**Kick-off: underwater high-torque servo**

We are adding a waterproof servo to the catalogue: a sealed unit that turns an output to the angle it is told. University labs, schools and small vehicle builders want it for arm joints, camera gimbals and valves on small underwater vehicles. Today they pot hobby servos, which flood. Plan on 500 a year.

**Performance**
- 300 m of seawater, IP68. Every unit is proof-tested at 1.25 times that pressure.
- 180° of travel, and 333°/s without load on 12 V.
- 6.4 N m rated, continuous under water (6.5 kg on a 100 mm lever), and 15.7 N m at stall for moments. Stall on 15 V reaches 17.7 N m, and nothing may break.
- Supply 7.4 to 15 V, 12 V nominal, and at most 102 W on 12 V. Command is a pulse of 800 to 2,200 µs at 50 Hz.

**Size**
- At most 40 mm wide, 110 mm long and 86 mm high, over everything that projects except the cable.
- At most 600 g without cable.

**What it must fit**
- Our brackets hold the case by its output face: six M3 threads, in two columns 30 mm apart at 25 mm pitch.
- Our levers take four M4 screws on a 20.5 mm circle, at 45° to a cross key that fits 5.5 mm slots and leaves the middle free.
- Forked levers also need a free-turning support on the opposite face, on the same axis, with four M3 threads on a 20.5 mm circle.
- Our stock cable: 4.5 mm round, three cores of 0.3 mm², 1 m long.

**Service**
Customers have a bench and hand tools, no workshop. They must be able to change the output's seals themselves.

**Cost**
At most €300 to make, for a catalogue price under €700. Processes and suppliers are open.

## Design

### What the sea and the lever ask

At 300 m the pressure is 1,025 × 9.81 × 300 = 3.0 MPa, and 3.75 MPa in the proof test. It pushes a 10 mm shaft inward with 3.0 × 78.5 = 236 N. Rated torque sizes the motor and gear flanks. The 17.7 N m stall sizes shafts, teeth and bearings.

A 25 × 32 mm brushless motor gives 32 mN m continuously and 17,400 rpm on 12 V. An output of 333°/s is 55.5 rpm, so the ratio may be 313:1 at most. At 296:1 the motor must hold 16,450 rpm, and the rest is left for drag.

### Fitting 296:1 between two walls

| Question | Taken | Rejected, at the brief's limits |
|---|---|---|
| Pressure | Air inside, 3.2 mm walls | Oil with a compensator: the customer would have to refill and bleed it after each seal change |
| Stages | Four spur stages | Three: 40 mm of width leaves 32 mm wheels, so 40:13, 53:12 and 106:13 make 111:1. Rated torque then takes 6.4 / (111 × 0.87) = 66 mN m, over twice what the motor gives |
| Axes | Folded back | In a row: centres 62.7 + gear 13.4 + motor 12.5 + walls 6.4 = 95 mm, against 86 |
| Gear type | Spur | Planetary in line with the motor: the motor hides the shaft end that the angle sensor reads. A strain-wave set would take most of the €300 |
| Case | Aluminium | 316L: the side walls alone, about 50 cm³, gain 260 g |

The stages are 13:82, 11:60, 12:42 and 13:32, together 296:1. The first gear's axis lies above the second's, so the motor ends only 34.25 mm below the output, in a case 36 × 70 mm.

### A case that its own web props

The case is a 9 mm front cover, a 42 mm body and a 31 mm rear cover. A web across the body carries the rear bearings and props the side walls. Between web and front spigot a wall spans 20 mm. As a strip built in at both edges it sees 3.0 × 20² / (2 × 3.2²) = 59 MPa.

The rear cover's floor spans 29.6 mm and sees 128 MPa. Behind the motor it is 2.6 mm thick over 25.3 mm, which gives at most 142 MPa. The cover's side walls span 25.8 mm, built in at the floor and only propped by the body's lip: as a strip, 0.75 × 3.0 × 25.8² / 3.2² = 146 MPa. 6061-T6 yields near 275 MPa.

An O-ring lies under each cover, inside the screws. The body's rear lip has one half-round end, so the rear cover fits one way only.

### Torque, stage by stage

Efficiency is estimated at 0.83 with good grease and 0.74 with poor.

- **Motor:** rated torque takes 6.4 / (296 × 0.83) = 26 mN m, or 4.0 A at 6.55 mN m/A, and 4.0² × 0.39 Ω = 6 W of heat. With poor grease it takes 6.4 / (296 × 0.74) = 29 mN m and 8 W. A motor 28 mm long would give only 28 mN m.
- **Stall limit:** the board limits the motor to about 72 mN m, or 11 A. That makes 72 × 296 × 0.74 = 15.8 N m with poor grease and 72 × 296 × 0.83 = 17.7 N m with good. At 76 mN m good grease would give 18.7 N m, more than the output bearings take.
- **Flanks:** the last three meshes see an estimated 1,000 to 1,060 MPa at rated torque. 316L would yield, so every gear is 420 stainless at 54 HRC, in grease.
- **Third gear:** at 17.7 N m its rear bush carries 1.07 kN, over the 5 × 4.1 mm in contact = 52 MPa. It turns at 137 rpm, so PTFE-lined bushes serve, and they need only 7 mm holes.
- **Output bearings:** the tooth load is 17.7 / 0.0128 / cos 20° = 1.47 kN. The 6900 in the front cover takes 0.94 kN, against a static rating near 1.27 kN. The 688 in the web takes 0.53 kN. A 100 mm lever pulls the disc sideways with another 177 N; each at its own worst angle, the two then see 1.26 and 0.67 kN, so neither has reserve at stall. A thrust ball bearing behind the 688 takes the sea's 236 N.

### A soft shaft with a hard gear

The shaft meets seawater, where 420 would pit, so it is 316L with a separate 420 gear keyed on 24 stub teeth. Its shank is 9.2 mm because the third wheel's tips pass 5.04 mm from its axis.

Two 10 × 1.5 rings seal on the ground 10 mm track. The front end is only 9.4 mm across, and a 15° ramp opens the rings as the cover slides on. Twelve flutes drive the output disc. At their 8.3 mm root, round the M3 thread, 17.7 N m gives 160 MPa of shear, so the bar must be cold drawn.

### Cable entry and idler

A stem is screwed into the case empty. The cable is fed through, and a cap nut squeezes a rubber seal round the jacket by 16%. The cable never turns, and its jacket ends on a ledge, because the sea pushes it inward with 48 N.

The idler is an aluminium disc on an acetal bush, running wet on a 316L sleeve. All three change without opening the case.

### Pieces and how 500 a year are made

At this volume no mould or die pays, so every metal and acetal piece is cut from bar or plate.

| Pieces | Material | Process | What it asks of the shape |
|---|---|---|---|
| Body, covers | 6061-T6 | Milled, hard anodised | Pockets with round corners, seats open to the cutter |
| Motor plate | 6061-T6 | Milled | Bearing seat and motor pilot from one side |
| Gland stem and nut, idler disc | 6061-T6 | Turned, milled, anodised | Round blanks |
| Output shaft | 316L | Turned, milled, hobbed, ground | Run-out grooves at ground shoulders |
| Output disc | 316L | Turned, milled, broached | Through hole for the broach |
| Disc washer, idler sleeve | 316L | Turned | Plain steps |
| Three pinion shafts | 420 | Turned, hobbed, hardened, ground | Shanks below the tooth root |
| Motor pinion | 420 | Turned, milled, hobbed, hardened | D-hole with round corners |
| Two fast wheels | 420 | Turned, drilled, hobbed, hardened, ground | Round bores, pressed on |
| Third wheel, output gear | 420 | Turned, broached, hobbed, hardened | Toothed holes, bedded in retaining compound |
| Idler bush, slip washer | Acetal | Turned | Rings, one with a groove |
| Board | FR4, six layers | Etched, reflowed | Flat outline |

Bought: motor, bearings, bushes, seals, magnet, connectors, cable, heat-shrink and screws.

### Board and leads

The board stands behind the output shaft, whose end magnet faces its angle chip. Gear backlash therefore stays out of the reading. The supply cores turn rearward below the port through a 4.4 mm channel, walled off from the gears. Supply, phase and Hall leads each end in a keyed plug.

### Assembly and seal changes

1. Fit the web's bearings and bush. Fit the second gear through the web, then the first gear.
2. Fit the motor on its plate, then third gear and output shaft from the front.
3. Slide on the front cover, and fit stem, cable and nut.
4. Fit board and plugs. Paste the motor's can into the rear cover, which leads its heat to the sea.
5. Fit the idler, then the output disc.
6. Stall the output against a torque gauge, and raise the motor's current limit from below until it gives 15.7 to 17.7 N m.

For new seals, the customer takes out one M3 screw, draws the disc off by its M4 threads, removes four screws and slides the cover off. The box will hold a 5 mm bar for the disc, with two M4 × 16 screws and an 8 mm pin, 11 mm long, that stands on the shaft's end once the washer is out. None of these is in the model yet.

### Check against the brief

| Target | Verdict |
|---|---|
| 300 m, proof test, IP68 | To be tested; 146 MPa at depth and 183 MPa in the proof test |
| 180° | To be tested; firmware sets the limits, as there are no hard stops |
| 333°/s | To be tested; 55.5 × 296.4 = 16,450 rpm, of the motor's 17,400. It loses 87 rpm per mN m, so the difference covers 11 mN m of drag, and less with a slow motor. A motor of 16,500 rpm would leave nothing for either, so its lowest speed must be fixed with the maker |
| 6.4 N m continuous, 6.5 kg at 100 mm | To be tested; with poor grease it takes 6.4 / (296 × 0.74) = 29 mN m, and the motor is specified for 32, a tenth more. Estimated winding rise is then 33 K |
| 15.7 N m stall | To be tested; the sum gives 15.8 N m with poor grease |
| 17.7 N m without breakage | To be tested; the output bearings have no reserve, and with good grease the limit of 72 mN m gives 17.7 N m. Their maker must first confirm static ratings above 1.26 and 0.67 kN, or larger ones must be drawn. Motors and grease differ, so each unit's limit is set by a measured stall between 15.7 and 17.7 N m |
| 7.4 to 15 V, 102 W on 12 V, pulse command | To be tested; the board limits the supply current to 8.5 A, and 8.5 × 12 = 102 W |
| 40 × 110 × 86 mm | Met: 36 × 100.1 × 77.5 mm |
| 600 g | To be tested; budget 560 g, of which the pieces take about 545 g, and leads, grease and paste the rest |
| Brackets, levers, fork, cable | Met: six M3 in columns 30 mm apart at 25 mm pitch; four M4 on 20.5 mm, at 45° to 5.5 mm slots; four M3 on 20.5 mm on the coaxial idler; 4.6 mm bore for the 4.5 mm cable |
| Seal change with hand tools | To be tested; threadlocker fills the flutes' play, and the bar from the box must draw the disc off against the shaft's end |
| €300 | Not costed; spur gears, bar stock and standard bearings serve it, but quotes for 500 a year must show it |

Weak spots still open, to be settled before release:
- The last three meshes run near their pitting limit at rated torque, so stall is for moments only. Their life at rated torque must be worked out, and the gears widened if it is short.
- There is no brake, so holding a load takes current, and 6.5 kg on the lever drops when the supply fails. The manual must warn of this, and tell the user to prop a raised load before reaching under it. Whether that will do, or a brake is needed, must be asked of those who set the brief.
- The cable has no bend relief; the cap nut needs a boot.
- The idler's thread would leave 0.45 mm of floor under a drill point. The hole is drawn flat, over 1.2 mm, and must be finished so.
- Only 0.5 mm of rim stands outside the disc's M4 threads. Its strength must be calculated, or the disc enlarged.

design.py (build123d, millimetres) builds the pieces and their assembly, and ends with product, the parts list, where each made piece names the folder of its shop programs. Its other words: bodies: what moves as one, the first standing still; joins: how the copies of a body hold; joints: a tree, each at 0 in the pose drawn; flexible: thin and springy; couples: gears, screws, belts and cables; cables: drawn only; order: each copy with the way it comes from, and how far; show: about six seconds of the product at work; in_place: wound, tied or threaded where it sits; yearly: how many are made in a year; spec: the ratings, loads, sizes and flows of such a product; drives: what moves each axis; tools: tool points with their payload. Part 1 of 2:

FILE: design.py
"""Underwater high-torque servo: 300 m, 180 degrees, 6.4 N m rated and 15.7 N m at stall on 12 V.

Sizes named _Y are stations along the shaft, rearward from the case's front face.
In a piece's own frame Z runs rearward from its front face, and Y is up.
"""
import math
from typing import NamedTuple

from build123d import *


# Case
WIDTH, HEIGHT, EDGE_R = 36, 70, 3
FRONT_L, BODY_L, REAR_L = 9, 42, 31
BODY_Y = FRONT_L
REAR_Y = BODY_Y + BODY_L
END_Y = REAR_Y + REAR_L
FACE_CHAMFER, SEAM_CHAMFER, LEAD, THREAD_LEAD = 0.5, 0.15, 0.3, 0.1
RELIEF, RELIEF_R, RELIEF_DEPTH = 6.4, 3.4, 3.2
CORNERS = [(sx * (WIDTH / 2 - EDGE_R), sy * (HEIGHT / 2 - EDGE_R)) for sx, sy in ((1, 1), (-1, 1), (-1, -1), (1, -1))]
MOUNT_PITCH, MOUNT_THREAD = 25, 5
MOUNTS = [(side * (WIDTH / 2 - EDGE_R), side * row * MOUNT_PITCH) for side in (1, -1) for row in (-1, 0, 1)]
PITCH = {2: 0.4, 3: 0.5, 4: 0.7, 8: 1, 14: 1}
CLEAR = {2: 2.2, 3: 3.4}
COVER_THREAD, SINK_D = 8.5, 6.72
WALL, ROOM_R, SPIGOT_PLAY = 3.2, 11, 0.03  # the spigots locate the covers and prop the walls against 3 MPa
ROOM_W, ROOM_H = WIDTH - 2 * WALL, HEIGHT - 2 * WALL
FRONT_SPIGOT, REAR_SPIGOT, SPIGOT_GAP = 4, 2, 0.1
LIP = 1.2  # the rear spigot is a lip with one half-round end, so that its cover fits one way only
DECK_Y, LIP_Y = BODY_Y + FRONT_SPIGOT, REAR_Y + REAR_SPIGOT
HOLLOW_D, HOLLOW_W, HOLLOW_TOP, HOLLOW_DEPTH = 20.2, 4.6, 4.5, 10  # a U-shaped slot lightens the front cover


class Ring(NamedTuple):
    """An O-ring's cord, and the face groove that squeezes it by a quarter."""
    cord: float
    width: float
    depth: float


# O-rings; the shaft's grooves squeeze theirs 15%
COVER_RING, SMALL_RING, GROOVE_LAND = Ring(1.2, 1.6, 0.9), Ring(1.5, 2, 1.15), 0.8
SHAFT_D, SHAFT_BORE, GLAND_D, GLAND_W = 10, 10.2, 12.55, 1.8
GLANDS_Y = (1.1, 3.9)


class Gear(NamedTuple):
    """Spur teeth of 20 degrees; backlash is taken off each tooth."""
    module: float
    teeth: int
    shift: float
    backlash: float = 0.03

    @property
    def pitch_r(self):
        return self.module * self.teeth / 2

    @property
    def tip_r(self):
        return self.pitch_r + self.module * (1 + self.shift)

    @property
    def root_r(self):
        return self.tip_r - 2.25 * self.module

    @property
    def base_r(self):
        return self.pitch_r * math.cos(PRESSURE)

    def half_tooth(self, r):
        """Half the angle that a tooth spans at radius r."""
        thick = self.module * (math.pi / 2 + 2 * self.shift * math.tan(PRESSURE)) - self.backlash
        roll = math.acos(min(1, self.base_r / r))
        return math.degrees(thick / (2 * self.pitch_r) + math.tan(PRESSURE) - PRESSURE - math.tan(roll) + roll)


class Step(NamedTuple):
    """A length of a shaft, up to station end."""
    d: float
    end: float
    ground: bool = False


class Bearing(NamedTuple):
    """ring: the outside of the inner ring."""
    bore: float
    outside: float
    width: float
    ring: float


# Four spur stages, 296:1. At the rated torque the flanks see 600, 1000, 1020 and 1060 MPa
PRESSURE = math.radians(20)
MOTOR_PINION, WHEEL_1 = Gear(0.3, 13, 0.4, 0.02), Gear(0.3, 82, -0.4, 0.04)
PINION_1, WHEEL_2 = Gear(0.4, 11, 0.35, 0.02), Gear(0.4, 60, -0.35, 0.04)
PINION_2, WHEEL_3 = Gear(0.6, 12, 0.4), Gear(0.6, 42, -0.4)
PINION_3, OUTPUT_GEAR = Gear(0.8, 13, 0.3), Gear(0.8, 32, -0.3)
SHAFT_SPLINE = Gear(0.5, 24, 0)
# The two loaded wheels are keyed on stub teeth of this diameter; retaining compound fills the play left for hardening
STUB_D, STUB_PLAY, STUB_ROOT_GAP = {PINION_3: 11.4, SHAFT_SPLINE: 12.2}, 0.06, 0.4
PRESS = 0.025  # the two fast wheels are pressed on round seats, ground to ground, which hold twice their stall torque
RUN, TOOTH_CHAMFER = 0.03, 0.15

# Heights of the axes over the middle of the case
OUTPUT_UP = 17
GEAR_3_UP = OUTPUT_UP - OUTPUT_GEAR.pitch_r - PINION_3.pitch_r
GEAR_2_UP = GEAR_3_UP - WHEEL_3.pitch_r - PINION_2.pitch_r
GEAR_1_UP = GEAR_2_UP + WHEEL_2.pitch_r + PINION_1.pitch_r
MOTOR_UP = GEAR_1_UP - WHEEL_1.pitch_r - MOTOR_PINION.pitch_r

# Gear stack: the two slow stages lie ahead of the body's web, the two fast ones between web and motor plate
GEAR_GAP = 0.3
OUTPUT_GEAR_Y, OUTPUT_GEAR_W = 13.4, 11.5
WHEEL_3_Y, WHEEL_3_W, WHEEL_3_HUB = OUTPUT_GEAR_Y + OUTPUT_GEAR_W + GEAR_GAP, 7.5, 4
DISH_D, DISH_R = 19.5, 0.5
WEB_Y, WEB_T = WHEEL_3_Y + WHEEL_3_W + GEAR_GAP, 4.6
WEB_BACK_Y = WEB_Y + WEB_T
WHEEL_2_Y, WHEEL_2_W, WHEEL_2_HUB_D = WEB_BACK_Y + GEAR_GAP, 3.6, 7.4
WHEEL_1_Y, WHEEL_1_W, WHEEL_1_SEAT = WHEEL_2_Y + WHEEL_2_W + GEAR_GAP, 2, 3.5
MOTOR_PINION_W = 3
LIGHT_HOLES, LIGHT_HOLE_D, LIGHT_CIRCLE = 6, 5, 14.6  # they lighten the two fast wheels
PLATE_Y, PLATE_T = WHEEL_1_Y + WHEEL_1_W + GEAR_GAP, 3

# Rooms of the gears
STEP_UP = 25.3  # behind the output gear the ceiling drops under the cable port
BOSS_D, BOSS_Y = 11, WHEEL_3_Y + WHEEL_3_HUB + GEAR_GAP  # it reaches into the third wheel's dish
WELLS = ((GEAR_2_UP, 25.2, WEB_BACK_Y), (GEAR_1_UP, 25.6, WHEEL_1_Y - 0.5), (GEAR_1_UP, 21, WEB_BACK_Y))  # height, diameter, floor

# Ball bearings 6900 and 688 of the output, 695 of the second gear and MR83 of the first
FRONT_BEARING, REAR_BEARING = Bearing(10, 22, 6, 13.8), Bearing(8, 16, 5, 10.6)
GEAR_2_BEARING, GEAR_1_BEARING = Bearing(5, 13, 4, 7.6), Bearing(3, 8, 2.5, 4.2)
# The outer rings' shoulders end at these diameters
SHOULDER_D, RING_RELIEF = {FRONT_BEARING: 19, REAR_BEARING: 13.6, GEAR_2_BEARING: 11, GEAR_1_BEARING: 6.5}, 0.3
END_PLAY = 0.1  # of every shaft, at both ends of the third gear's, so that the screws of cover and plate never load the balls
FRONT_BEARING_Y = DECK_Y - END_PLAY - FRONT_BEARING.width
SEAT_PRESS, JOURNAL_PLAY = 0.01, 0.01  # seats M7; journals g6, so that the 6900 slides over the seal track without scoring it
SMALL_SEAT_D, SMALL_LEAD = GEAR_1_BEARING.outside + 0.02, 0.2  # the thin rings of the MR83 are bonded
# Thrust ball bearing F6-12M, for the 240 N with which the sea pushes the shaft inward.
# Its housing washer has radial play, so that the two radial bearings alone centre the shaft
THRUST_BORE, THRUST_D, THRUST_W, THRUST_WASHER, THRUST_PLAY = 6, 12, 4.5, 1.25, 0.2
THRUST_Y, TAIL_HOLE = WEB_Y + REAR_BEARING.width + 0.4, 6.5
BUSH_BORE, BUSH_D, BUSH_L, BUSH_PILOT, REAM_SHORT = 5, 7, 5, 6.5, 0.5
BUSH_SEAT = BUSH_L + 0.4  # wrapped bushes vary in length, so they are pressed flush with the face and stay off the floor

# Each pinion is cut on a solid shaft of its own, whose journals are ground
UNDERCUT_W, UNDERCUT = 0.6, 0.1
GEAR_3_COLLAR, GEAR_2_SHANK, GEAR_1_COLLAR, COLLAR_L = 6.6, 6.1, 3.6, 0.2
PINION_3_Y = DECK_Y - BUSH_L + COLLAR_L
PINION_3_STEPS = (
    Step(BUSH_BORE - RUN, DECK_Y + END_PLAY, True), Step(GEAR_3_COLLAR, DECK_Y + GEAR_GAP), Step(2 * PINION_3.tip_r, WHEEL_3_Y),
    Step(STUB_D[PINION_3], BOSS_Y - GEAR_GAP), Step(GEAR_3_COLLAR, BOSS_Y - END_PLAY), Step(BUSH_BORE - RUN, BOSS_Y + BUSH_L - COLLAR_L, True))
PINION_2_Y, GEAR_2_JOURNAL = DECK_Y - GEAR_2_BEARING.width, GEAR_2_BEARING.bore - JOURNAL_PLAY
PINION_2_STEPS = (
    Step(GEAR_2_JOURNAL, DECK_Y + END_PLAY, True), Step(GEAR_2_SHANK, WHEEL_3_Y - GEAR_GAP), Step(2 * PINION_2.tip_r, WEB_Y - COLLAR_L),
    Step(GEAR_2_SHANK, WEB_Y), Step(GEAR_2_JOURNAL, WHEEL_2_Y + WHEEL_2_W, True))
WHEEL_2_HUB = WHEEL_2_Y - WEB_Y - GEAR_2_BEARING.width  # hub and collar hold the inner ring between them
PINION_1_Y, GEAR_1_JOURNAL = WEB_BACK_Y - GEAR_1_BEARING.width, GEAR_1_BEARING.bore - JOURNAL_PLAY
PINION_1_STEPS = (
    Step(GEAR_1_JOURNAL, WEB_BACK_Y, True), Step(GEAR_1_COLLAR, WEB_BACK_Y + COLLAR_L), Step(2 * PINION_1.tip_r, WHEEL_1_Y),
    Step(WHEEL_1_SEAT, PLATE_Y - END_PLAY, True), Step(GEAR_1_JOURNAL, PLATE_Y + GEAR_1_BEARING.width, True))
WHEEL_1_BORE, WHEEL_2_BORE = WHEEL_1_SEAT - PRESS, GEAR_2_JOURNAL - PRESS

# Motor
MOTOR_D, MOTOR_L, MOTOR_Y, MOTOR_SHAFT_D = 25, 32, PLATE_Y + PLATE_T, 2
MOTOR_BOSS_D, MOTOR_BOSS, MOTOR_THREAD, ROTOR_D = 8, 1.5, 4, 12
MOTOR_PILOT_D, MOTOR_FLAT = MOTOR_BOSS_D + 0.02, 0.8  # from the axis to the flat of the D-shaft
D_HOLE_R, D_HOLE_FLAT, D_HOLE_CORNER = (MOTOR_SHAFT_D + RUN) / 2, MOTOR_FLAT + 0.05, 0.5
MOTOR_SCREWS = [(side * 8.5, MOTOR_UP) for side in (1, -1)]
# The rear cover wraps the can, and thermal paste in the gap leads its heat to the sea
MOTOR_SEAT_D, MOTOR_SEAT_Y = MOTOR_D + 0.3, MOTOR_Y + MOTOR_L + 0.3
BAY_BOTTOM, BAY_R, BAY_Y = -14, 7.2, END_Y - WALL  # the room of board and leads

# Motor plate, located by its pocket in the body
PLATE_TOP, PLATE_R, PLATE_THREAD = 13.4, 3.2, 6
PLATE_SCREWS = [(side * 9.5, 9.3) for side in (1, -1)]

# Output disc
DISC_D, DISC_T, DISC_Y, DISC_ANGLE, DISC_CHAMFER = 25.5, 8, -10.5, 10.5, 0.25
SLOT_W, SLOT_DEPTH, RECESS_D, RECESS_DEPTH = 5.5, 4.5, 12, 6
BOLT_CIRCLE, BOLT_LEAD = 20.5, 0.2
HUB_D, HUB_L = 16, 2.2
WASHER_D, WASHER_BORE, WASHER_T = 11.5, 3.2, 1.4
WASHER_Y = DISC_Y + RECESS_DEPTH - WASHER_T

# Output shaft. Twelve round flutes drive the disc; they are smaller than the seals' bore, which a ramp then opens
FLUTED_D, RAMP_ANGLE = 9.4, 15
FLUTES, FLUTE_R, FLUTE_CIRCLE = 12, 0.8, 9.9
FLUTE_PLAY, LOBE_PLAY = 0.015, 0.01  # the disc is pushed on by hand, and the threadlocker of its screw also fills this play
CLAMP_GAP = 0.3  # the shaft ends short of the washer, so that the screw clamps the disc on the flutes' ends
SHAFT_Y, RAMP_Y = DISC_Y + RECESS_DEPTH + CLAMP_GAP, DISC_Y + DISC_T + HUB_L
FLUTE_L = RAMP_Y - SHAFT_Y
SHAFT_END_Y, SHANK_D, SHAFT_THREAD = 48.2, 9.2, 8
SHAFT_STEPS = (
    Step(SHAFT_D - JOURNAL_PLAY, DECK_Y, True), Step(2 * SHAFT_SPLINE.tip_r, OUTPUT_GEAR_Y),
    Step(STUB_D[SHAFT_SPLINE], OUTPUT_GEAR_Y + OUTPUT_GEAR_W),
    Step(SHANK_D, WEB_Y - UNDERCUT_W),  # it stops short of the 688, which takes no thrust
    Step(REAR_BEARING.bore - JOURNAL_PLAY, THRUST_Y, True), Step(THRUST_BORE - JOURNAL_PLAY, SHAFT_END_Y, True))
MAGNET_D, MAGNET_T, GLUE_GAP = 4, 3, 0.05

# Cable gland: the hexagon is its cap nut. Heights are over the top of the case
PORT_Y = BODY_Y + BODY_L / 2
HEX_AF, HEX_D, HEX_H, CROWN_R, HEX_ANGLE = 17, 19, 7.5, 2.5, 37
CABLE_D, CABLE_HOLE, CORE_D, CORE_PITCH, CORE_BEND = 4.5, 4.6, 1.2, 1.25, 3.7
NUT_D, NUT_THREAD, NUT_ROOF = 14, 4.7, 6.2  # M14x1
# The stem is screwed into its M8x1 port empty, by two flats, so that the cable never turns
PORT_D, STEM_L, PORT_THREAD, PORT_DEPTH, PORT_RING_D = 8, 5.5, 7, 8.5, 9
NECK_D, NECK_W, STEM_THREAD, STEM_TOP, STEM_TOP_D, STEM_AF, STEM_FLATS = 6.7, 1.5, 4.4, 5.9, 12.6, 12, 1.5
# The nut stops on the case with the seal squeezed 16%, round the jacket; a washer keeps it from turning the seal
SEAL_D, SEAL_L, SEAL_FLOOR, SLIP_T, SLIP_PLAY = 7.5, 5, 1, 1, 0.1
LEDGE_D, LEDGE_TOP, LEDGE_T, MOUTH_D = 3.8, -1.5, 1, 5  # the jacket ends on a ledge, so that the sea can't push it in
CHANNEL_D, CHANNEL_UP, SHRINK_WALL, SHRINK_END_Y = 4.4, 28.3, 0.2, 55  # the cores' way past the gears

# Board, which lies on two lands beside an aisle
BOARD_Y, BOARD_T, BOARD_W, BOARD_TOP, BOARD_BOTTOM = 50, 1.6, 26.4, 13, -20.6
BOARD_TOP_R, BOARD_BOTTOM_R, NOTCH_W, NOTCH_DEPTH, NOTCH_R = 9.5, 1, 5, 3, 1
BOARD_SCREW_X, BOARD_THREAD, AISLE_W, AISLE_R = 10, 5.5, 14.5, 6
BOARD_SCREWS = [(side * BOARD_SCREW_X, OUTPUT_UP) for side in (1, -1)]


class Connector(NamedTuple):
    """A keyed socket and its plug: place on the board, poles, the socket's box, and the heights of the plug's two ends."""
    at: tuple
    turn: float
    poles: int
    pitch: float
    size: tuple
    seat: float
    top: float


# Molex Micro-Fit 3.0, Amass MR30 and JST SH, by their outsides
SUPPLY = Connector((0, -4.1), 180, 3, 3, (12.6, 4.4, 9.9), 2.5, 17.3)
PHASES = Connector((0, -10.1), 0, 3, 3.5, (12.4, 5.3, 8), 2, 15.5)
HALL = Connector((-10.1, -8.1), 90, 6, 1, (8, 2.9, 4.25), 1.3, 6.3)
SOCKET_WALL, PLUG_KEY, PLUG_GRIP, POST_HOLE = 0.55, 0.6, 0.06, 1.9

# Idler: a closed disc in line with the output, on an acetal bush that the sea lubricates
IDLER_D, IDLER_T, IDLER_GAP, IDLER_FLOOR = 26, 7.2, 0.4, 1
IDLER_Y = END_Y + IDLER_GAP
# The bush runs on a stainless sleeve, which is bedded in jointing compound on the anodised stub; both change without opening the case
STUB_AXLE_D, STUB_AXLE_L, AXLE_THREAD, SLEEVE_PLAY = 7, 4, 4.5, 0.1
SLEEVE_D, SLEEVE_L, SLEEVE_HEAD_D, SLEEVE_HEAD = 9.5, 6.3, 12.5, 1.7
IDLER_BUSH_D, IDLER_PLAY, HEAD_ROOM_D = 15, 0.1, 13
IDLER_BUSH_Y, IDLER_BUSH_L = END_Y + IDLER_PLAY, SLEEVE_L - SLEEVE_HEAD - 2 * IDLER_PLAY
IDLER_SEAT = IDLER_BUSH_Y + IDLER_BUSH_L - IDLER_Y
# A set screw's dog point in the bush's groove keeps the disc on
SET_SCREW_Z, SET_SCREW_L, DOG_D, DOG_L, KEY_D, KEY_W = 2.3, 5, 2, 1, 13.2, 2.15
KEY_Z = IDLER_Y + SET_SCREW_Z - IDLER_BUSH_Y

UP = (Align.CENTER, Align.CENTER, Align.MIN)


def polar(r, angle):
    return r * math.cos(math.radians(angle)), r * math.sin(math.radians(angle))


BOLTS = [polar(BOLT_CIRCLE / 2, 45 + 90 * k) for k in range(4)]
LIGHTENING = [polar(LIGHT_CIRCLE / 2, 360 * k / LIGHT_HOLES) for k in range(LIGHT_HOLES)]


def half_section(points):
    """A sketch of (radius, z) points, to be revolved about Z."""
    with BuildSketch(Plane.XZ) as section:
        with BuildLine():
            Polyline(*dict.fromkeys(points), close=True)
        make_face()
    return section.sketch


def pocket(z, width, bottom, top, radius, top_radius=None):
    """A sketch at z of a rounded rectangle, centred across the case; its top corners may have a radius of their own."""
    top_radius = top_radius or radius
    low, high = bottom + radius, top - top_radius
    with BuildSketch(Plane.XY.offset(z)) as outline:
        with Locations((0, (low + high) / 2)):
            Rectangle(width, high - low)
        for r, y in ((radius, low), (top_radius, high)):
            with Locations((0, y)):
                Circle(r) if math.isclose(2 * r, width) else SlotOverall(width, 2 * r)
    return outline.sketch


def room(z, grow=0.0):
    """The case's inner outline, grown all round."""
    with BuildSketch(Plane.XY.offset(z)) as outline:
        RectangleRounded(ROOM_W + 2 * grow, ROOM_H + 2 * grow, ROOM_R + grow)
    return outline.sketch


def keyed_room(z, grow=0.0):
    """The same with a half-round lower end."""
    return pocket(z, ROOM_W + 2 * grow, -ROOM_H / 2 - grow, ROOM_H / 2 + grow, ROOM_W / 2 + grow, ROOM_R + grow)


def plate_outline(z, grow=0.0):
    half = ROOM_W / 2 - LIP + grow
    return pocket(z, 2 * half, LIP - ROOM_H / 2 - grow, PLATE_TOP + grow, half, PLATE_R + grow)


def holes(places, z, way, steps, lead=0.0, point=False):
    """Cuts stepped holes from z, along +Z (way 1) or -Z. steps: (diameter, depth); point: a 118 degree drill ends them."""
    mouth, last = steps[0][0] / 2, steps[-1]
    profile, start = [(0, 0), (mouth + lead, 0)], lead
    for d, depth in steps:
        profile += [(d / 2, start), (d / 2, depth)]
        start = depth
    profile.append((0, last[1] + point * last[0] / 2 / math.tan(math.radians(59))))
    with BuildPart() as cutter:
        revolve(half_section([(r, way * depth) for r, depth in profile]), Axis.Z)
    with Locations(*[(x, y, z) for x, y in places]):
        add(cutter.part, mode=Mode.SUBTRACT)


def tap_drill_depth(d, thread):
    return thread + 3 * PITCH[d]


def tapped(places, z, way, d, thread):
    holes(places, z, way, [(d, thread), (d - PITCH[d], tap_drill_depth(d, thread))], THREAD_LEAD, point=True)


def rim_at(part, z):
    """The outer edges of the largest flat face at z."""
    return part.faces().filter_by(Plane.XY).filter_by_position(Axis.Z, z - 0.01, z + 0.01).sort_by(SortBy.AREA)[-1].outer_wire().edges()


def gear_outline(gear):
    """Involute teeth, the first on +X; they stand a little past the blank, which gives their tips."""
    start, end = max(gear.base_r, gear.root_r), gear.tip_r + 0.05 * gear.module
    radii = [start + (end - start) * share for share in (0, 0.12, 0.35, 0.65, 1)]
    step, foot = 360 / gear.teeth, gear.half_tooth(start)
    rising, falling = ([polar(r, side * gear.half_tooth(r)) for r in radii] for side in (-1, 1))
    with BuildLine() as tooth:
        Spline(*rising)
        Line(rising[-1], falling[-1])
        Spline(*falling)
        Polyline(*dict.fromkeys([falling[0], polar(gear.root_r, foot), polar(gear.root_r, step - foot), polar(start, step - foot)]))
    with BuildSketch() as outline:
        make_face([edge.rotate(Axis.Z, k * step) for k in range(gear.teeth) for edge in tooth.edges()])
    return outline.sketch


def stub_socket(pinion):
    """Corners of the broached hole that takes a pinion's stub teeth."""
    low, high = pinion.root_r + STUB_ROOT_GAP * pinion.module, (STUB_D[pinion] + STUB_PLAY) / 2
    radii = [low + (high - low) * k / 4 for k in range(5)]
    flank = [(r, pinion.half_tooth(r) + math.degrees(STUB_PLAY / 2 / r)) for r in radii]
    tooth = [*[(r, -half) for r, half in flank], (high, 0), *flank[::-1]]
    return [polar(r, k * 360 / pinion.teeth + half) for k in range(pinion.teeth) for r, half in tooth]


def flute_socket():
    """Corners of the broached hole that slides onto the shaft: its lobes lie close in the flutes."""
    bore, lobe, centre = FLUTED_D / 2 + FLUTE_PLAY, FLUTE_R - LOBE_PLAY, FLUTE_CIRCLE / 2
    at_lobe = math.degrees(math.acos((centre**2 + lobe**2 - bore**2) / (2 * centre * lobe)))
    at_axis = math.degrees(math.acos((centre**2 + bore**2 - lobe**2) / (2 * centre * bore)))
    step, corners = 360 / FLUTES, []
    for k in range(FLUTES):
        cx, cy = polar(centre, k * step)
        corners += [(cx + x, cy + y) for x, y in (polar(lobe, k * step + 180 + at_lobe * (1 - i / 6)) for i in range(13))]
        corners += [polar(bore, k * step + at_axis + (step - 2 * at_axis) * i / 3) for i in (1, 2)]
    return corners


def seat_steps(bearing):
    """A pressed bearing's seat, and the relief that clears its inner ring."""
    return [(bearing.outside - SEAT_PRESS, bearing.width), (SHOULDER_D[bearing], bearing.width + RING_RELIEF)]


BUSH_STEPS = [(BUSH_D, BUSH_SEAT), (BUSH_PILOT, BUSH_SEAT + REAM_SHORT)]
SMALL_SEAT_STEPS = [(SMALL_SEAT_D, GEAR_1_BEARING.width), seat_steps(GEAR_1_BEARING)[1]]
THRUST_STEP = (THRUST_D + THRUST_PLAY, THRUST_Y + THRUST_W - WEB_Y)


def make_body():
    rear, top = BODY_L, BODY_L + REAR_SPIGOT
    web, plate = WEB_Y - BODY_Y, PLATE_Y - BODY_Y
    with BuildPart() as body:
        with BuildSketch():
            RectangleRounded(WIDTH, HEIGHT, EDGE_R)
        extrude(amount=BODY_L)
        chamfer(rim_at(body, 0) + rim_at(body, rear), SEAM_CHAMFER)
        extrude(keyed_room(rear, -SPIGOT_PLAY), REAR_SPIGOT)
        chamfer(rim_at(body, top), LEAD)
        # O-ring grooves, inside the screws
        for z in (0, rear - COVER_RING.depth):
            extrude(room(z, GROOVE_LAND + COVER_RING.width) - room(z, GROOVE_LAND), COVER_RING.depth, mode=Mode.SUBTRACT)
        tapped(CORNERS, 0, 1, 3, COVER_THREAD)
        tapped(CORNERS, rear, -1, 3, COVER_THREAD)
        # Chamber of the slow stages, and the boss of the third gear's bush
        extrude(room(0), WHEEL_3_Y - BODY_Y, mode=Mode.SUBTRACT)
        extrude(room(0, LEAD), LEAD, taper=45, mode=Mode.SUBTRACT)
        extrude(pocket(0, ROOM_W, -ROOM_H / 2, STEP_UP, ROOM_R), web, mode=Mode.SUBTRACT)
        with Locations((0, GEAR_3_UP, BOSS_Y - BODY_Y)):
            Cylinder(BOSS_D / 2, WEB_Y - BOSS_Y, align=UP)
        holes([(0, GEAR_3_UP)], BOSS_Y - BODY_Y, 1, BUSH_STEPS, LEAD)
        # Seats of the 695, the 688 and the thrust bearing
        holes([(0, GEAR_2_UP)], web, 1, [seat_steps(GEAR_2_BEARING)[0], (SHOULDER_D[GEAR_2_BEARING], WEB_T)], LEAD)
        holes([(0, OUTPUT_UP)], web, 1, [*seat_steps(REAR_BEARING), THRUST_STEP, (TAIL_HOLE, PLATE_Y - WEB_Y)], SMALL_LEAD)
        # From the rear: the board's lands, the plate's pocket and the aisle, which opens the lip for the cores
        extrude(keyed_room(top, -LIP), BOARD_Y - LIP_Y, mode=Mode.SUBTRACT)
        extrude(plate_outline(top), PLATE_Y - LIP_Y, mode=Mode.SUBTRACT)
        extrude(pocket(top, AISLE_W, 0, ROOM_H / 2, AISLE_R), PLATE_Y - LIP_Y, mode=Mode.SUBTRACT)
        extrude(pocket(top, AISLE_W, 0, HEIGHT, AISLE_R), -REAR_SPIGOT, mode=Mode.SUBTRACT)
        tapped(BOARD_SCREWS, BOARD_Y - BODY_Y, -1, 2, BOARD_THREAD)
        tapped(PLATE_SCREWS, plate, -1, 3, PLATE_THREAD)
        # Wells of the fast stages, and the seat of the MR83
        for up, d, floor in WELLS:
            holes([(0, up)], plate, -1, [(d, PLATE_Y - floor)])
        holes([(0, GEAR_1_UP)], WEB_BACK_Y - BODY_Y, -1, SMALL_SEAT_STEPS, SMALL_LEAD)
        # Cable port M8x1, its ring groove and the channel to the aisle
        port = Plane((0, HEIGHT / 2, PORT_Y - BODY_Y), z_dir=(0, -1, 0))
        with Locations(port):
            Cylinder(PORT_D / 2, PORT_THREAD, align=UP, mode=Mode.SUBTRACT)
            Cylinder((PORT_D - PITCH[PORT_D]) / 2, PORT_DEPTH, align=UP, mode=Mode.SUBTRACT)
        with BuildSketch(port):
            Circle(PORT_RING_D / 2 + SMALL_RING.width)
            Circle(PORT_RING_D / 2, mode=Mode.SUBTRACT)
        extrude(amount=SMALL_RING.depth, mode=Mode.SUBTRACT)
        holes([(0, CHANNEL_UP)], plate, -1, [(CHANNEL_D, PLATE_Y - PORT_Y)], point=True)
    return body.part


def make_motor_plate():
    with BuildPart() as plate:
        extrude(plate_outline(0, -SPIGOT_PLAY), PLATE_T)
        chamfer(rim_at(plate, 0), LEAD)
        holes([(0, GEAR_1_UP)], 0, 1, [(SMALL_SEAT_D, GEAR_1_BEARING.width), (SHOULDER_D[GEAR_1_BEARING], PLATE_T)], SMALL_LEAD)
        holes([(0, MOTOR_UP)], PLATE_T, -1, [(MOTOR_PILOT_D, PLATE_T)], LEAD)
        holes(MOTOR_SCREWS, 0, 1, [(CLEAR[2], PLATE_T)])
        holes(PLATE_SCREWS, PLATE_T, -1, [(CLEAR[3], PLATE_T)], (SINK_D - CLEAR[3]) / 2)
    return plate.part


def corner_reliefs(z):
    with BuildSketch(Plane.XY.offset(z)) as reliefs:
        with GridLocations(WIDTH, HEIGHT, 2, 2):
            RectangleRounded(2 * RELIEF, 2 * RELIEF, RELIEF_R)
    return reliefs.sketch


def make_front_cover():
    with BuildPart() as cover:
        with BuildSketch():
            RectangleRounded(WIDTH, HEIGHT, EDGE_R)
        extrude(amount=FRONT_L)
        chamfer(rim_at(cover, 0), FACE_CHAMFER)
        chamfer(rim_at(cover, FRONT_L), SEAM_CHAMFER)
        extrude(room(FRONT_L, -SPIGOT_PLAY), FRONT_SPIGOT)
        chamfer(rim_at(cover, DECK_Y), LEAD)
        extrude(corner_reliefs(0), RELIEF_DEPTH, mode=Mode.SUBTRACT)
        holes(CORNERS, 0, 1, [(CLEAR[3], FRONT_L)])
        tapped(MOUNTS, 0, 1, 3, MOUNT_THREAD)
        # Seat of the 6900 bearing, and two seal grooves ahead of it
        holes([(0, OUTPUT_UP)], DECK_Y, -1, [(d, depth + END_PLAY) for d, depth in seat_steps(FRONT_BEARING)], LEAD)
        holes([(0, OUTPUT_UP)], FRONT_BEARING_Y - RING_RELIEF, -1, [(SHAFT_BORE, FRONT_L)], LEAD)
        with Locations(*[(0, OUTPUT_UP, y) for y in GLANDS_Y]):
            Cylinder(GLAND_D / 2, GLAND_W, align=UP, mode=Mode.SUBTRACT)
        # Seats of the third gear's bush and the second gear's bearing, and the slot round them
        holes([(0, GEAR_3_UP)], DECK_Y, -1, BUSH_STEPS, LEAD)
        holes([(0, GEAR_2_UP)], DECK_Y, -1, seat_steps(GEAR_2_BEARING), LEAD)
        with BuildSketch(Plane.XY.offset(DECK_Y)):
            with BuildLine():
                arc = CenterArc((0, GEAR_2_UP), HOLLOW_D / 2, 180, 180)
                for end in (arc @ 0, arc @ 1):
                    Line(end, (end.X, HOLLOW_TOP))
                offset(amount=HOLLOW_W / 2)
            make_face()
        extrude(amount=-HOLLOW_DEPTH, mode=Mode.SUBTRACT)
    return cover.part


def make_rear_cover():
    axle_top = REAR_L + STUB_AXLE_L
    with BuildPart() as cover:
        with BuildSketch():
            RectangleRounded(WIDTH, HEIGHT, EDGE_R)
        extrude(amount=REAR_L)
        chamfer(rim_at(cover, 0), SEAM_CHAMFER)
        chamfer(rim_at(cover, REAR_L), FACE_CHAMFER)
        extrude(corner_reliefs(REAR_L), -RELIEF_DEPTH, mode=Mode.SUBTRACT)
        holes(CORNERS, 0, 1, [(CLEAR[3], REAR_L)])
        # Recess for the body's lip, the motor's seat and the board's bay
        extrude(keyed_room(0), REAR_SPIGOT + SPIGOT_GAP, mode=Mode.SUBTRACT)
        chamfer(cover.faces().sort_by(Axis.Z)[0].inner_wires().sort_by(SortBy.LENGTH)[-1].edges(), LEAD)
        holes([(0, MOTOR_UP)], REAR_SPIGOT + SPIGOT_GAP, 1, [(MOTOR_SEAT_D, MOTOR_SEAT_Y - LIP_Y - SPIGOT_GAP)], LEAD)
        extrude(pocket(0, ROOM_W, BAY_BOTTOM, ROOM_H / 2, BAY_R, ROOM_R), BAY_Y - REAR_Y, mode=Mode.SUBTRACT)
        # Stub axle of the idler; its thread is blind
        with Locations((0, OUTPUT_UP, REAR_L)):
            Cylinder(STUB_AXLE_D / 2, STUB_AXLE_L, align=UP)
        chamfer(rim_at(cover, axle_top), LEAD)
        holes([(0, OUTPUT_UP)], axle_top, -1, [(3, AXLE_THREAD), (3 - PITCH[3], tap_drill_depth(3, AXLE_THREAD))], THREAD_LEAD)
    return cover.part


def make_output_disc():
    with BuildPart() as disc:
        Cylinder(DISC_D / 2, DISC_T, align=UP)
        chamfer(disc.edges().filter_by(GeomType.CIRCLE), DISC_CHAMFER)
        Cylinder(HUB_D / 2, DISC_T + HUB_L, align=UP)
        holes([(0, 0)], 0, 1, [(RECESS_D, RECESS_DEPTH)], LEAD)
        with PolarLocations(0, 2, angular_range=180):
            Box(DISC_D + 2, SLOT_W, SLOT_DEPTH, align=UP, mode=Mode.SUBTRACT)
        holes(BOLTS, 0, 1, [(4, DISC_T)], BOLT_LEAD)
        with BuildSketch():
            Polygon(*flute_socket(), align=None)
        extrude(amount=DISC_T + HUB_L, mode=Mode.SUBTRACT)
    return disc.part


def make_ring(outside, bore, length):
    with BuildPart() as ring:
        Cylinder(outside / 2, length, align=UP)
        Hole(bore / 2)
    return ring.part


def make_disc_washer():
    return make_ring(WASHER_D, WASHER_BORE, WASHER_T)


def make_slip_washer():
    return make_ring(SEAL_D - SLIP_PLAY, CABLE_HOLE, SLIP_T)


def stepped(start, steps, stock=0.0):
    """A shaft's outside as (radius, z), with its ends chamfered and grinding stock on its ground steps."""
    profile, z = [], 0
    for d, end, ground in steps:
        profile += [(d / 2 + stock * ground, z), (d / 2 + stock * ground, end - start)]
        z = end - start
    (first, _), (last, _), edge = profile[0], profile[-1], SMALL_LEAD + stock
    return [(first - edge, 0), (first, edge), *profile[1:-1], (last, z - edge), (last - edge, z)]


def undercuts(start, steps):
    """(diameter, z of the front flank) of the groove in which the grinding wheel runs out at each shoulder."""
    grooves = []
    for front, rear in zip(steps, steps[1:]):
        small = min(front, rear)
        if small.ground:
            grooves.append((small.d - 2 * UNDERCUT, front.end - start - UNDERCUT_W * (small is front)))
    return grooves


def make_toothed_shaft(gear, profile, grooves):
    length = profile[-1][1]
    with BuildPart() as shaft:
        revolve(half_section([(0, 0), *profile, (0, length)]), Axis.Z)
        extrude(gear_outline(gear), length, mode=Mode.INTERSECT)
        for d, z in grooves:
            with BuildSketch(Plane.XY.offset(z)):
                Circle(d)
                Circle(d / 2, mode=Mode.SUBTRACT)
            extrude(amount=UNDERCUT_W, mode=Mode.SUBTRACT)
    return shaft.part


def shaft_profile(stock=0.0):
    """The output shaft's outside: the fluted end and the ramp, then its steps."""
    _, (track, _), *steps = stepped(SHAFT_Y, SHAFT_STEPS, stock)
    fluted = FLUTED_D / 2
    ramp = (track - fluted) / math.tan(math.radians(RAMP_ANGLE))
    return [(fluted - LEAD, 0), (fluted, LEAD), (fluted, FLUTE_L), (track, FLUTE_L + ramp), *steps]


def make_output_shaft():
    with BuildPart() as shaft:
        add(make_toothed_shaft(SHAFT_SPLINE, shaft_profile(), undercuts(SHAFT_Y, SHAFT_STEPS)))
        with PolarLocations(FLUTE_CIRCLE / 2, FLUTES):
            Cylinder(FLUTE_R, FLUTE_L, align=UP, mode=Mode.SUBTRACT)
        tapped([(0, 0)], 0, 1, 3, SHAFT_THREAD)
        holes([(0, 0)], SHAFT_END_Y - SHAFT_Y, -1, [(MAGNET_D + GLUE_GAP, MAGNET_T)])
    return shaft.part


def make_pinion(gear, start, steps):
    return make_toothed_shaft(gear, stepped(start, steps), undercuts(start, steps))


def make_pinion_1():
    return make_pinion(PINION_1, PINION_1_Y, PINION_1_STEPS)


def make_pinion_2():
    return make_pinion(PINION_2, PINION_2_Y, PINION_2_STEPS)


def make_pinion_3():
    return make_pinion(PINION_3, PINION_3_Y, PINION_3_STEPS)


def wheel_profile(gear, width, hub_d=0, hub=0):
    """A wheel's blank as (radius, z), with its hub in front."""
    edge = TOOTH_CHAMFER
    rim = [(gear.tip_r - edge, hub), (gear.tip_r, hub + edge), (gear.tip_r, hub + width - edge), (gear.tip_r - edge, hub + width)]
    return [(hub_d / 2, 0), (hub_d / 2, hub), *rim] if hub else rim


def make_wheel(gear, width, hub_d=0, hub=0):
    """Without its hole."""
    with BuildPart() as wheel:
        revolve(half_section([(0, 0), *wheel_profile(gear, width, hub_d, hub), (0, hub + width)]), Axis.Z)
        extrude(gear_outline(gear), hub + width, mode=Mode.INTERSECT)
    return wheel.part


def make_pressed_wheel(gear, width, bore, hub_d=0, hub=0):
    with BuildPart() as wheel:
        add(make_wheel(gear, width, hub_d, hub))
        for z, way in ((0, 1), (hub + width, -1)):
            holes([(0, 0)], z, way, [(bore, hub + width)], TOOTH_CHAMFER)
        holes(LIGHTENING, hub, 1, [(LIGHT_HOLE_D, width)])
    return wheel.part


def make_motor_pinion():
    with BuildPart() as pinion:
        add(make_wheel(MOTOR_PINION, MOTOR_PINION_W))
        with BuildSketch() as hole:
            Circle(D_HOLE_R)
            split(bisect_by=Plane.YZ.offset(D_HOLE_FLAT), keep=Keep.BOTTOM)
            fillet(hole.vertices().group_by(Axis.X)[-1], D_HOLE_CORNER)
        extrude(amount=MOTOR_PINION_W, mode=Mode.SUBTRACT)
    return pinion.part


def make_wheel_1():
    return make_pressed_wheel(WHEEL_1, WHEEL_1_W, WHEEL_1_BORE)


def make_wheel_2():
    return make_pressed_wheel(WHEEL_2, WHEEL_2_W, WHEEL_2_BORE, WHEEL_2_HUB_D, WHEEL_2_HUB)


def make_wheel_3():
    with BuildPart() as wheel:
        add(make_wheel(WHEEL_3, WHEEL_3_W))
        holes([(0, 0)], WHEEL_3_W, -1, [(DISH_D, WHEEL_3_W - WHEEL_3_HUB)], LEAD)
        fillet(rim_at(wheel, WHEEL_3_HUB), DISH_R)
        with BuildSketch():
            Polygon(*stub_socket(PINION_3), align=None)
        extrude(amount=WHEEL_3_HUB, mode=Mode.SUBTRACT)
    return wheel.part


def make_output_gear():
    with BuildPart() as gear:
        add(make_wheel(OUTPUT_GEAR, OUTPUT_GEAR_W))
        with BuildSketch():
            Polygon(*stub_socket(SHAFT_SPLINE), align=None)
        extrude(amount=OUTPUT_GEAR_W, mode=Mode.SUBTRACT)
    return gear.part


def make_penetrator():
    """The gland's cap nut; stands on z = 0."""
    with BuildPart() as penetrator:
        Cylinder(HEX_D / 2, HEX_H, align=UP)
        fillet(rim_at(penetrator, HEX_H), CROWN_R)
        with BuildSketch():
            RegularPolygon(HEX_AF / 2, 6, major_radius=False)
        extrude(amount=HEX_H, mode=Mode.INTERSECT)
        holes([(0, 0)], 0, 1, [(NUT_D, NUT_THREAD), (NUT_D - PITCH[NUT_D], NUT_ROOF)], THREAD_LEAD)
        holes([(0, 0)], HEX_H, -1, [(CABLE_HOLE, HEX_H)], SMALL_LEAD)
    return penetrator.part


def stem_profile():
    """The stem's outside as (radius, z): M8x1, neck, sealing face on z = 0, M14x1 and pilot."""
    port, neck, nut, pilot = PORT_D / 2, NECK_D / 2, NUT_D / 2, STEM_TOP_D / 2
    return [(neck, -STEM_L), (port, port - neck - STEM_L), (port, -NECK_W), (neck, -NECK_W), (neck, 0), (nut - LEAD, 0), (nut, LEAD),
            (nut, STEM_THREAD - nut + pilot), (pilot, STEM_THREAD), (pilot, STEM_TOP - LEAD), (pilot - LEAD, STEM_TOP)]


def make_penetrator_stem():
    with BuildPart() as stem:
        revolve(half_section([(0, -STEM_L), *stem_profile(), (0, STEM_TOP)]), Axis.Z)
        with Locations(*[(0, side * (STEM_AF + NUT_D) / 2, STEM_FLATS) for side in (1, -1)]):
            Box(NUT_D, NUT_D, STEM_TOP, align=UP, mode=Mode.SUBTRACT)
        holes([(0, 0)], STEM_TOP, -1, [(SEAL_D, STEM_TOP - SEAL_FLOOR), (CABLE_HOLE, STEM_TOP - LEDGE_TOP), (LEDGE_D, STEM_TOP + STEM_L)], LEAD)
        holes([(0, 0)], -STEM_L, 1, [(MOUTH_D, STEM_L + LEDGE_TOP - LEDGE_T)], SMALL_LEAD)
    return stem.part


def make_core_sleeve():
    """Heat-shrink over the three cores, past the edges of stem, channel and board; in the gland's frame."""
    start, level, bore = LEDGE_TOP - LEDGE_T, CHANNEL_UP - HEIGHT / 2, CORE_PITCH
    with BuildPart() as sleeve:
        with BuildLine(Plane.YZ) as way:
            FilletPolyline((0, start), (0, level), (SHRINK_END_Y - PORT_Y, level), radius=CORE_BEND)
        with BuildSketch(Plane.XY.offset(start)):
            SlotCenterToCenter(2 * CORE_PITCH, bore + 2 * SHRINK_WALL)
            SlotCenterToCenter(2 * CORE_PITCH, bore, mode=Mode.SUBTRACT)
        sweep(path=way.wire())
    return sleeve.part


def make_idler_sleeve():
    with BuildPart() as sleeve:
        Cylinder(SLEEVE_D / 2, SLEEVE_L, align=UP)
        with Locations((0, 0, SLEEVE_L - SLEEVE_HEAD)):
            Cylinder(SLEEVE_HEAD_D / 2, SLEEVE_HEAD, align=UP)
        chamfer(rim_at(sleeve, 0) + rim_at(sleeve, SLEEVE_L), SMALL_LEAD)
        holes([(0, 0)], 0, 1, [(STUB_AXLE_D + SLEEVE_PLAY, STUB_AXLE_L + SLEEVE_PLAY)], SMALL_LEAD)
        holes([(0, 0)], SLEEVE_L, -1, [(CLEAR[3], SLEEVE_L)], (SINK_D - CLEAR[3]) / 2)
    return sleeve.part


def make_idler_bush():
    with BuildPart() as bush:
        Cylinder((IDLER_BUSH_D - RUN) / 2, IDLER_BUSH_L, align=UP)
        chamfer(rim_at(bush, IDLER_BUSH_L), SMALL_LEAD)
        with BuildSketch(Plane.XY.offset(KEY_Z)):
            Circle(IDLER_BUSH_D)
            Circle(KEY_D / 2, mode=Mode.SUBTRACT)
        extrude(amount=KEY_W / 2, both=True, mode=Mode.SUBTRACT)
        holes([(0, 0)], IDLER_BUSH_L, -1, [(SLEEVE_D + IDLER_PLAY, IDLER_BUSH_L)], LEAD)
    return bush.part


def make_idler_disc():
    with BuildPart() as disc:
        Cylinder(IDLER_D / 2, IDLER_T, align=UP)
        chamfer(disc.edges().filter_by(GeomType.CIRCLE), LEAD)
        holes([(0, 0)], 0, 1, [(IDLER_BUSH_D, IDLER_SEAT), (HEAD_ROOM_D, IDLER_T - IDLER_FLOOR)], LEAD)
        holes(BOLTS, IDLER_T, -1, [(3, IDLER_T)], THREAD_LEAD)
        with Locations(Plane((0, 0, SET_SCREW_Z), z_dir=(0, -1, 0))):
            Cylinder(3 / 2, IDLER_D, align=UP, mode=Mode.SUBTRACT)
    return disc.part


def make_board():
    """Its origin lies on the output axis, under the angle chip."""
    with BuildPart() as board:
        with BuildSketch() as outline:
            with Locations((0, (BOARD_TOP + BOARD_BOTTOM) / 2)):
                Rectangle(BOARD_W, BOARD_TOP - BOARD_BOTTOM)
            fillet(outline.vertices().group_by(Axis.Y)[-1], BOARD_TOP_R)
            fillet(outline.vertices().group_by(Axis.Y)[0], BOARD_BOTTOM_R)
            with Locations((0, BOARD_TOP)):
                RectangleRounded(NOTCH_W, 2 * NOTCH_DEPTH, NOTCH_R, mode=Mode.SUBTRACT)
            with GridLocations(2 * BOARD_SCREW_X, 0, 2, 1):
                Circle(CLEAR[2] / 2, mode=Mode.SUBTRACT)
            with Locations(PHASES.at), GridLocations(PHASES.pitch, 0, PHASES.poles, 1):
                Circle(POST_HOLE / 2, mode=Mode.SUBTRACT)
        extrude(amount=BOARD_T)
    return board.part


def plug_section(connector, z, grip=0.0):
    """Two cut corners key it."""
    length, width, _ = connector.size
    with BuildSketch(Plane.XY.offset(z)) as section:
        Rectangle(length - 2 * SOCKET_WALL + grip, width - 2 * SOCKET_WALL)
        chamfer(section.vertices().group_by(Axis.Y)[0], PLUG_KEY)
    return section.sketch


def make_socket(connector):
    with BuildPart() as socket:
        Box(*connector.size, align=UP)
        extrude(plug_section(connector, connector.seat), connector.top, mode=Mode.SUBTRACT)
    return socket.part


def make_plug(connector):
    """In its socket's frame."""
    with BuildPart() as plug:
        extrude(plug_section(connector, connector.seat, PLUG_GRIP), connector.top - connector.seat)
        chamfer(rim_at(plug, connector.seat), LEAD)
    return plug.part


def make_motor_stator():
    with BuildPart() as stator:
        Cylinder(MOTOR_D / 2, MOTOR_L, align=UP)
        chamfer(stator.edges().filter_by(GeomType.CIRCLE), LEAD)
        with Locations((0, 0, -MOTOR_BOSS)):
            Cylinder(MOTOR_BOSS_D / 2, MOTOR_BOSS, align=UP)
            Cylinder((MOTOR_SHAFT_D + RUN) / 2, MOTOR_L, align=UP, mode=Mode.SUBTRACT)
        with Locations((0, 0, MOTOR_L / 2)):
            Cylinder(ROTOR_D / 2 + 0.3, MOTOR_L - 9, mode=Mode.SUBTRACT)
        holes([(x, 0) for x, _ in MOTOR_SCREWS], 0, 1, [(2, MOTOR_THREAD)])
    return stator.part


def make_motor_rotor():
    with BuildPart() as rotor:
        with Locations((0, 0, WHEEL_1_Y - MOTOR_Y)):
            Cylinder(MOTOR_SHAFT_D / 2, MOTOR_Y - WHEEL_1_Y + MOTOR_L - 2, align=UP)
            with Locations((MOTOR_FLAT + MOTOR_SHAFT_D / 2, 0)):
                Box(MOTOR_SHAFT_D, MOTOR_SHAFT_D, MOTOR_PINION_W, align=UP, mode=Mode.SUBTRACT)
        with Locations((0, 0, MOTOR_L / 2)):
            Cylinder(ROTOR_D / 2, MOTOR_L - 9.2)
    return rotor.part


def make_inner_ring(bearing):
    with BuildPart() as inner:
        Cylinder(bearing.ring / 2, bearing.width, align=UP)
        Hole(bearing.bore / 2)
        chamfer(inner.edges().filter_by(GeomType.CIRCLE).group_by(SortBy.RADIUS)[0], 0.1)
    return inner.part


def make_outer_ring(bearing):
    """With the balls and shields."""
    with BuildPart() as outer:
        Cylinder(bearing.outside / 2, bearing.width, align=UP)
        chamfer(outer.edges().filter_by(GeomType.CIRCLE), SMALL_LEAD)
        Hole(bearing.ring / 2 + 0.05)
    return outer.part


def make_shaft_washer():
    return make_ring(THRUST_D - THRUST_PLAY, THRUST_BORE, THRUST_WASHER)


def make_housing_washer():
    """With the balls and their cage."""
    return make_ring(THRUST_D, THRUST_BORE + THRUST_PLAY, THRUST_W - THRUST_WASHER)


def make_gear_bush():
    """As fitted; its wrapped steel back is pressed into an H7 hole."""
    with BuildPart() as bush:
        Cylinder((BUSH_D + PRESS) / 2, BUSH_L, align=UP)
        chamfer(bush.edges().filter_by(GeomType.CIRCLE), SMALL_LEAD)
        Hole(BUSH_BORE / 2)
    return bush.part


def make_magnet():
    with BuildPart() as magnet:
        Cylinder(MAGNET_D / 2, MAGNET_T, align=UP)
        chamfer(magnet.edges().filter_by(GeomType.CIRCLE), 0.15)
    return magnet.part


def make_cap_screw(d, length):
    """ISO 4762."""
    head, key = {2: (3.8, 1.5), 3: (5.5, 2.5)}[d]
    with BuildPart() as screw:
        Cylinder(head / 2, d, align=UP)
        fillet(rim_at(screw, d), 0.1 * d)
        with Locations((0, 0, -length)):
            Cylinder(d / 2, length, align=UP)
        chamfer(rim_at(screw, -length), 0.12 * d)
        with BuildSketch(Plane.XY.offset(d)):
            RegularPolygon(key / 2, 6, major_radius=False, rotation=30)
        extrude(amount=-0.55 * d, mode=Mode.SUBTRACT)
    return screw.part


def make_countersunk_screw(length):
    """ISO 10642 M3."""
    with BuildPart() as screw:
        revolve(half_section([(0, 0), (SINK_D / 2, 0), (1.5, 1.5 - SINK_D / 2), (1.5, LEAD - length), (1.5 - LEAD, -length), (0, -length)]), Axis.Z)
        with BuildSketch():
            RegularPolygon(1, 6, major_radius=False)
        extrude(amount=-1.3, mode=Mode.SUBTRACT)
    return screw.part


def make_set_screw():
    """ISO 4028 M3, with a dog point."""
    with BuildPart() as screw:
        with Locations((0, 0, -SET_SCREW_L)):
            Cylinder(DOG_D / 2, DOG_L, align=UP)
        with Locations((0, 0, DOG_L - SET_SCREW_L)):
            Cylinder(1.5, SET_SCREW_L - DOG_L, align=UP)
        with BuildSketch():
            RegularPolygon(0.75, 6, major_radius=False)
        extrude(amount=-2, mode=Mode.SUBTRACT)
    return screw.part


def make_o_ring(bore):
    with BuildPart() as ring:
        Torus((bore + SMALL_RING.cord) / 2, SMALL_RING.cord / 2)
    return ring.part


def make_cover_ring():
    """A round O-ring, as it lies against the inner wall of its groove."""
    grow = GROOVE_LAND + COVER_RING.cord / 2
    with BuildPart() as ring:
        with BuildSketch(Plane.XZ):
            with Locations((ROOM_W / 2 + grow, 0)):
                Circle(COVER_RING.cord / 2)
        sweep(path=room(0, grow).wire())
    return ring.part


def spot(y, up=0.0, across=0.0):
    """The point at station y, over and beside the middle of the case."""
    return [-across, y, HEIGHT / 2 + up]


def rearward(y, up=0.0, across=0.0, turn=0.0):
    return Plane(spot(y, up, across), (-1, 0, 0), (0, 1, 0)).location * Rot(0, 0, turn)


def forward(y, up=0.0, across=0.0):
    return Location(spot(y, up, across), (90, 0, 0))


def on_board(connector):
    return rearward(BOARD_BACK_Y, OUTPUT_UP + connector.at[1], connector.at[0], connector.turn)


def on_port(z=0.0, turn=0.0):
    return Location((0, PORT_Y, HEIGHT + z), (0, 0, turn))


def meshed(wheel, wheel_turn, pinion, toward):
    """The turn of a pinion whose teeth lie in the gaps of a wheel; toward is the way from wheel to pinion."""
    return (toward + 180 + (180 + (toward - wheel_turn) * wheel.teeth) / pinion.teeth) % (360 / pinion.teeth)

OUTPUT_TURN = -DISC_ANGLE
GEAR_3_TURN = meshed(OUTPUT_GEAR, OUTPUT_TURN, PINION_3, -90)
GEAR_2_TURN = meshed(WHEEL_3, GEAR_3_TURN, PINION_2, -90)
GEAR_1_TURN = meshed(WHEEL_2, GEAR_2_TURN, PINION_1, 90)
MOTOR_TURN = meshed(WHEEL_1, GEAR_1_TURN, MOTOR_PINION, -90)
BOARD_BACK_Y = BOARD_Y + BOARD_T

if __name__ == "__main__":
    front_screw, rear_screw, small_screw = make_cap_screw(3, 12), make_cap_screw(3, 35), make_cap_screw(2, 6)
    plate_screw, gear_bush = make_countersunk_screw(8), make_gear_bush()
    cover_ring, shaft_ring = make_cover_ring(), make_o_ring(SHAFT_D)
    assembly = Compound(children=[
        rearward(BODY_Y) * make_body(),  # Body-1
        rearward(0) * make_front_cover(),  # Front cover-1
        rearward(REAR_Y) * make_rear_cover(),  # Rear cover-1
        *[forward(RELIEF_DEPTH, up, x) * front_screw for x, up in CORNERS],  # Front screw
        *[rearward(END_Y - RELIEF_DEPTH, up, x) * rear_screw for x, up in CORNERS],  # Rear screw
        *[rearward(y) * cover_ring for y in (BODY_Y + COVER_RING.depth / 2, REAR_Y - COVER_RING.depth / 2)],  # Cover O-ring
        *[rearward(y + GLAND_W / 2, OUTPUT_UP) * shaft_ring for y in GLANDS_Y],  # Shaft O-ring
        rearward(SHAFT_Y, OUTPUT_UP, turn=OUTPUT_TURN) * make_output_shaft(),  # Output shaft-1
        rearward(OUTPUT_GEAR_Y, OUTPUT_UP, turn=OUTPUT_TURN) * make_output_gear(),  # Output gear-1
        rearward(DISC_Y, OUTPUT_UP, turn=OUTPUT_TURN) * make_output_disc(),  # Output disc-1
        rearward(WASHER_Y, OUTPUT_UP) * make_disc_washer(),  # Disc washer-1
        forward(WASHER_Y, OUTPUT_UP) * make_cap_screw(3, 8),  # Disc screw-1
        rearward(SHAFT_END_Y - MAGNET_T, OUTPUT_UP) * make_magnet(),  # Encoder magnet-1
        rearward(FRONT_BEARING_Y, OUTPUT_UP) * make_inner_ring(FRONT_BEARING),  # Front bearing inner-1
        rearward(FRONT_BEARING_Y, OUTPUT_UP) * make_outer_ring(FRONT_BEARING),  # Front bearing outer-1
        rearward(WEB_Y, OUTPUT_UP) * make_inner_ring(REAR_BEARING),  # Rear bearing inner-1
        rearward(WEB_Y, OUTPUT_UP) * make_outer_ring(REAR_BEARING),  # Rear bearing outer-1
        rearward(THRUST_Y, OUTPUT_UP) * make_shaft_washer(),  # Thrust bearing inner-1
        rearward(THRUST_Y + THRUST_WASHER, OUTPUT_UP) * make_housing_washer(),  # Thrust bearing outer-1
        rearward(PINION_3_Y, GEAR_3_UP, turn=GEAR_3_TURN) * make_pinion_3(),  # Third pinion-1
        rearward(WHEEL_3_Y, GEAR_3_UP, turn=GEAR_3_TURN) * make_wheel_3(),  # Third wheel-1
        *[rearward(y, GEAR_3_UP) * gear_bush for y in (DECK_Y - BUSH_L, BOSS_Y)],  # Gear bush
        rearward(PINION_2_Y, GEAR_2_UP, turn=GEAR_2_TURN) * make_pinion_2(),  # Second pinion-1
        rearward(WHEEL_2_Y - WHEEL_2_HUB, GEAR_2_UP, turn=GEAR_2_TURN) * make_wheel_2(),  # Second wheel-1
        *[rearward(y, GEAR_2_UP) * make_inner_ring(GEAR_2_BEARING) for y in (PINION_2_Y, WEB_Y)],  # Second bearing inner
        *[rearward(y, GEAR_2_UP) * make_outer_ring(GEAR_2_BEARING) for y in (PINION_2_Y, WEB_Y)],  # Second bearing outer
        rearward(PINION_1_Y, GEAR_1_UP, turn=GEAR_1_TURN) * make_pinion_1(),  # First pinion-1
        rearward(WHEEL_1_Y, GEAR_1_UP, turn=GEAR_1_TURN) * make_wheel_1(),  # First wheel-1
        *[rearward(y, GEAR_1_UP) * make_inner_ring(GEAR_1_BEARING) for y in (PINION_1_Y, PLATE_Y)],  # First bearing inner
        *[rearward(y, GEAR_1_UP) * make_outer_ring(GEAR_1_BEARING) for y in (PINION_1_Y, PLATE_Y)],  # First bearing outer
        rearward(PLATE_Y) * make_motor_plate(),  # Motor plate-1
        *[rearward(MOTOR_Y, up, x) * plate_screw for x, up in PLATE_SCREWS],  # Plate screw
        rearward(MOTOR_Y, MOTOR_UP) * make_motor_stator(),  # Motor stator-1
        rearward(MOTOR_Y, MOTOR_UP, turn=MOTOR_TURN) * make_motor_rotor(),  # Motor rotor-1
        rearward(WHEEL_1_Y, MOTOR_UP, turn=MOTOR_TURN) * make_motor_pinion(),  # Motor pinion-1
        *[forward(PLATE_Y, up, x) * small_screw for x, up in MOTOR_SCREWS],  # Motor screw
        rearward(BOARD_Y, OUTPUT_UP) * make_board(),  # Board-1
        *[rearward(BOARD_BACK_Y, up, x) * small_screw for x, up in BOARD_SCREWS],  # Board screw
        on_board(SUPPLY) * make_socket(SUPPLY),  # Supply socket-1
        on_board(SUPPLY) * make_plug(SUPPLY),  # Supply plug-1
        on_board(PHASES) * make_socket(PHASES),  # Phase socket-1
        on_board(PHASES) * make_plug(PHASES),  # Phase plug-1
        on_board(HALL) * make_socket(HALL),  # Hall socket-1
        on_board(HALL) * make_plug(HALL),  # Hall plug-1
        on_port(turn=HEX_ANGLE) * make_penetrator(),  # Penetrator-1
        on_port() * make_penetrator_stem(),  # Penetrator stem-1
        on_port((SEAL_FLOOR + NUT_ROOF - SLIP_T - SEAL_L) / 2) * make_ring(SEAL_D, CABLE_D, SEAL_L),  # Cable seal-1
        on_port(NUT_ROOF - SLIP_T) * make_slip_washer(),  # Slip washer-1
        on_port() * make_core_sleeve(),  # Core sleeve-1
        on_port(-SMALL_RING.depth / 2) * make_o_ring(PORT_RING_D),  # Port O-ring-1
        rearward(END_Y, OUTPUT_UP) * make_idler_sleeve(),  # Idler sleeve-1
        rearward(END_Y + SLEEVE_L, OUTPUT_UP) * make_countersunk_screw(6),  # Idler screw-1
        rearward(IDLER_BUSH_Y, OUTPUT_UP) * make_idler_bush(),  # Idler bush-1
        rearward(IDLER_Y, OUTPUT_UP) * make_idler_disc(),  # Idler disc-1
        Location(spot(IDLER_Y + SET_SCREW_Z, OUTPUT_UP - KEY_D / 2 - SET_SCREW_L), (180, 0, 0)) * make_set_screw(),  # Set screw-1
    ])

FRONT, BACK, TOP, DOWN = [0, -1, 0], [0, 1, 0], [0, 0, 1], [0, 0, -1]
ALUMINIUM = {"material": "aluminium 6061-T6", "finish": "#10121c anodised aluminium"}
STAINLESS = {"material": "stainless steel 316", "finish": "stainless steel"}  # cold-drawn 316L bar and A4-70 screws
# every gear is stainless of 54 HRC, and the train runs in grease
HARDENED = {"material": "stainless steel 420", "finish": "stainless steel"}
BEARING_STEEL = {"material": "bearing steel 100Cr6", "finish": "steel"}
ACETAL = {"material": "acetal (POM)", "finish": "black plastic"}
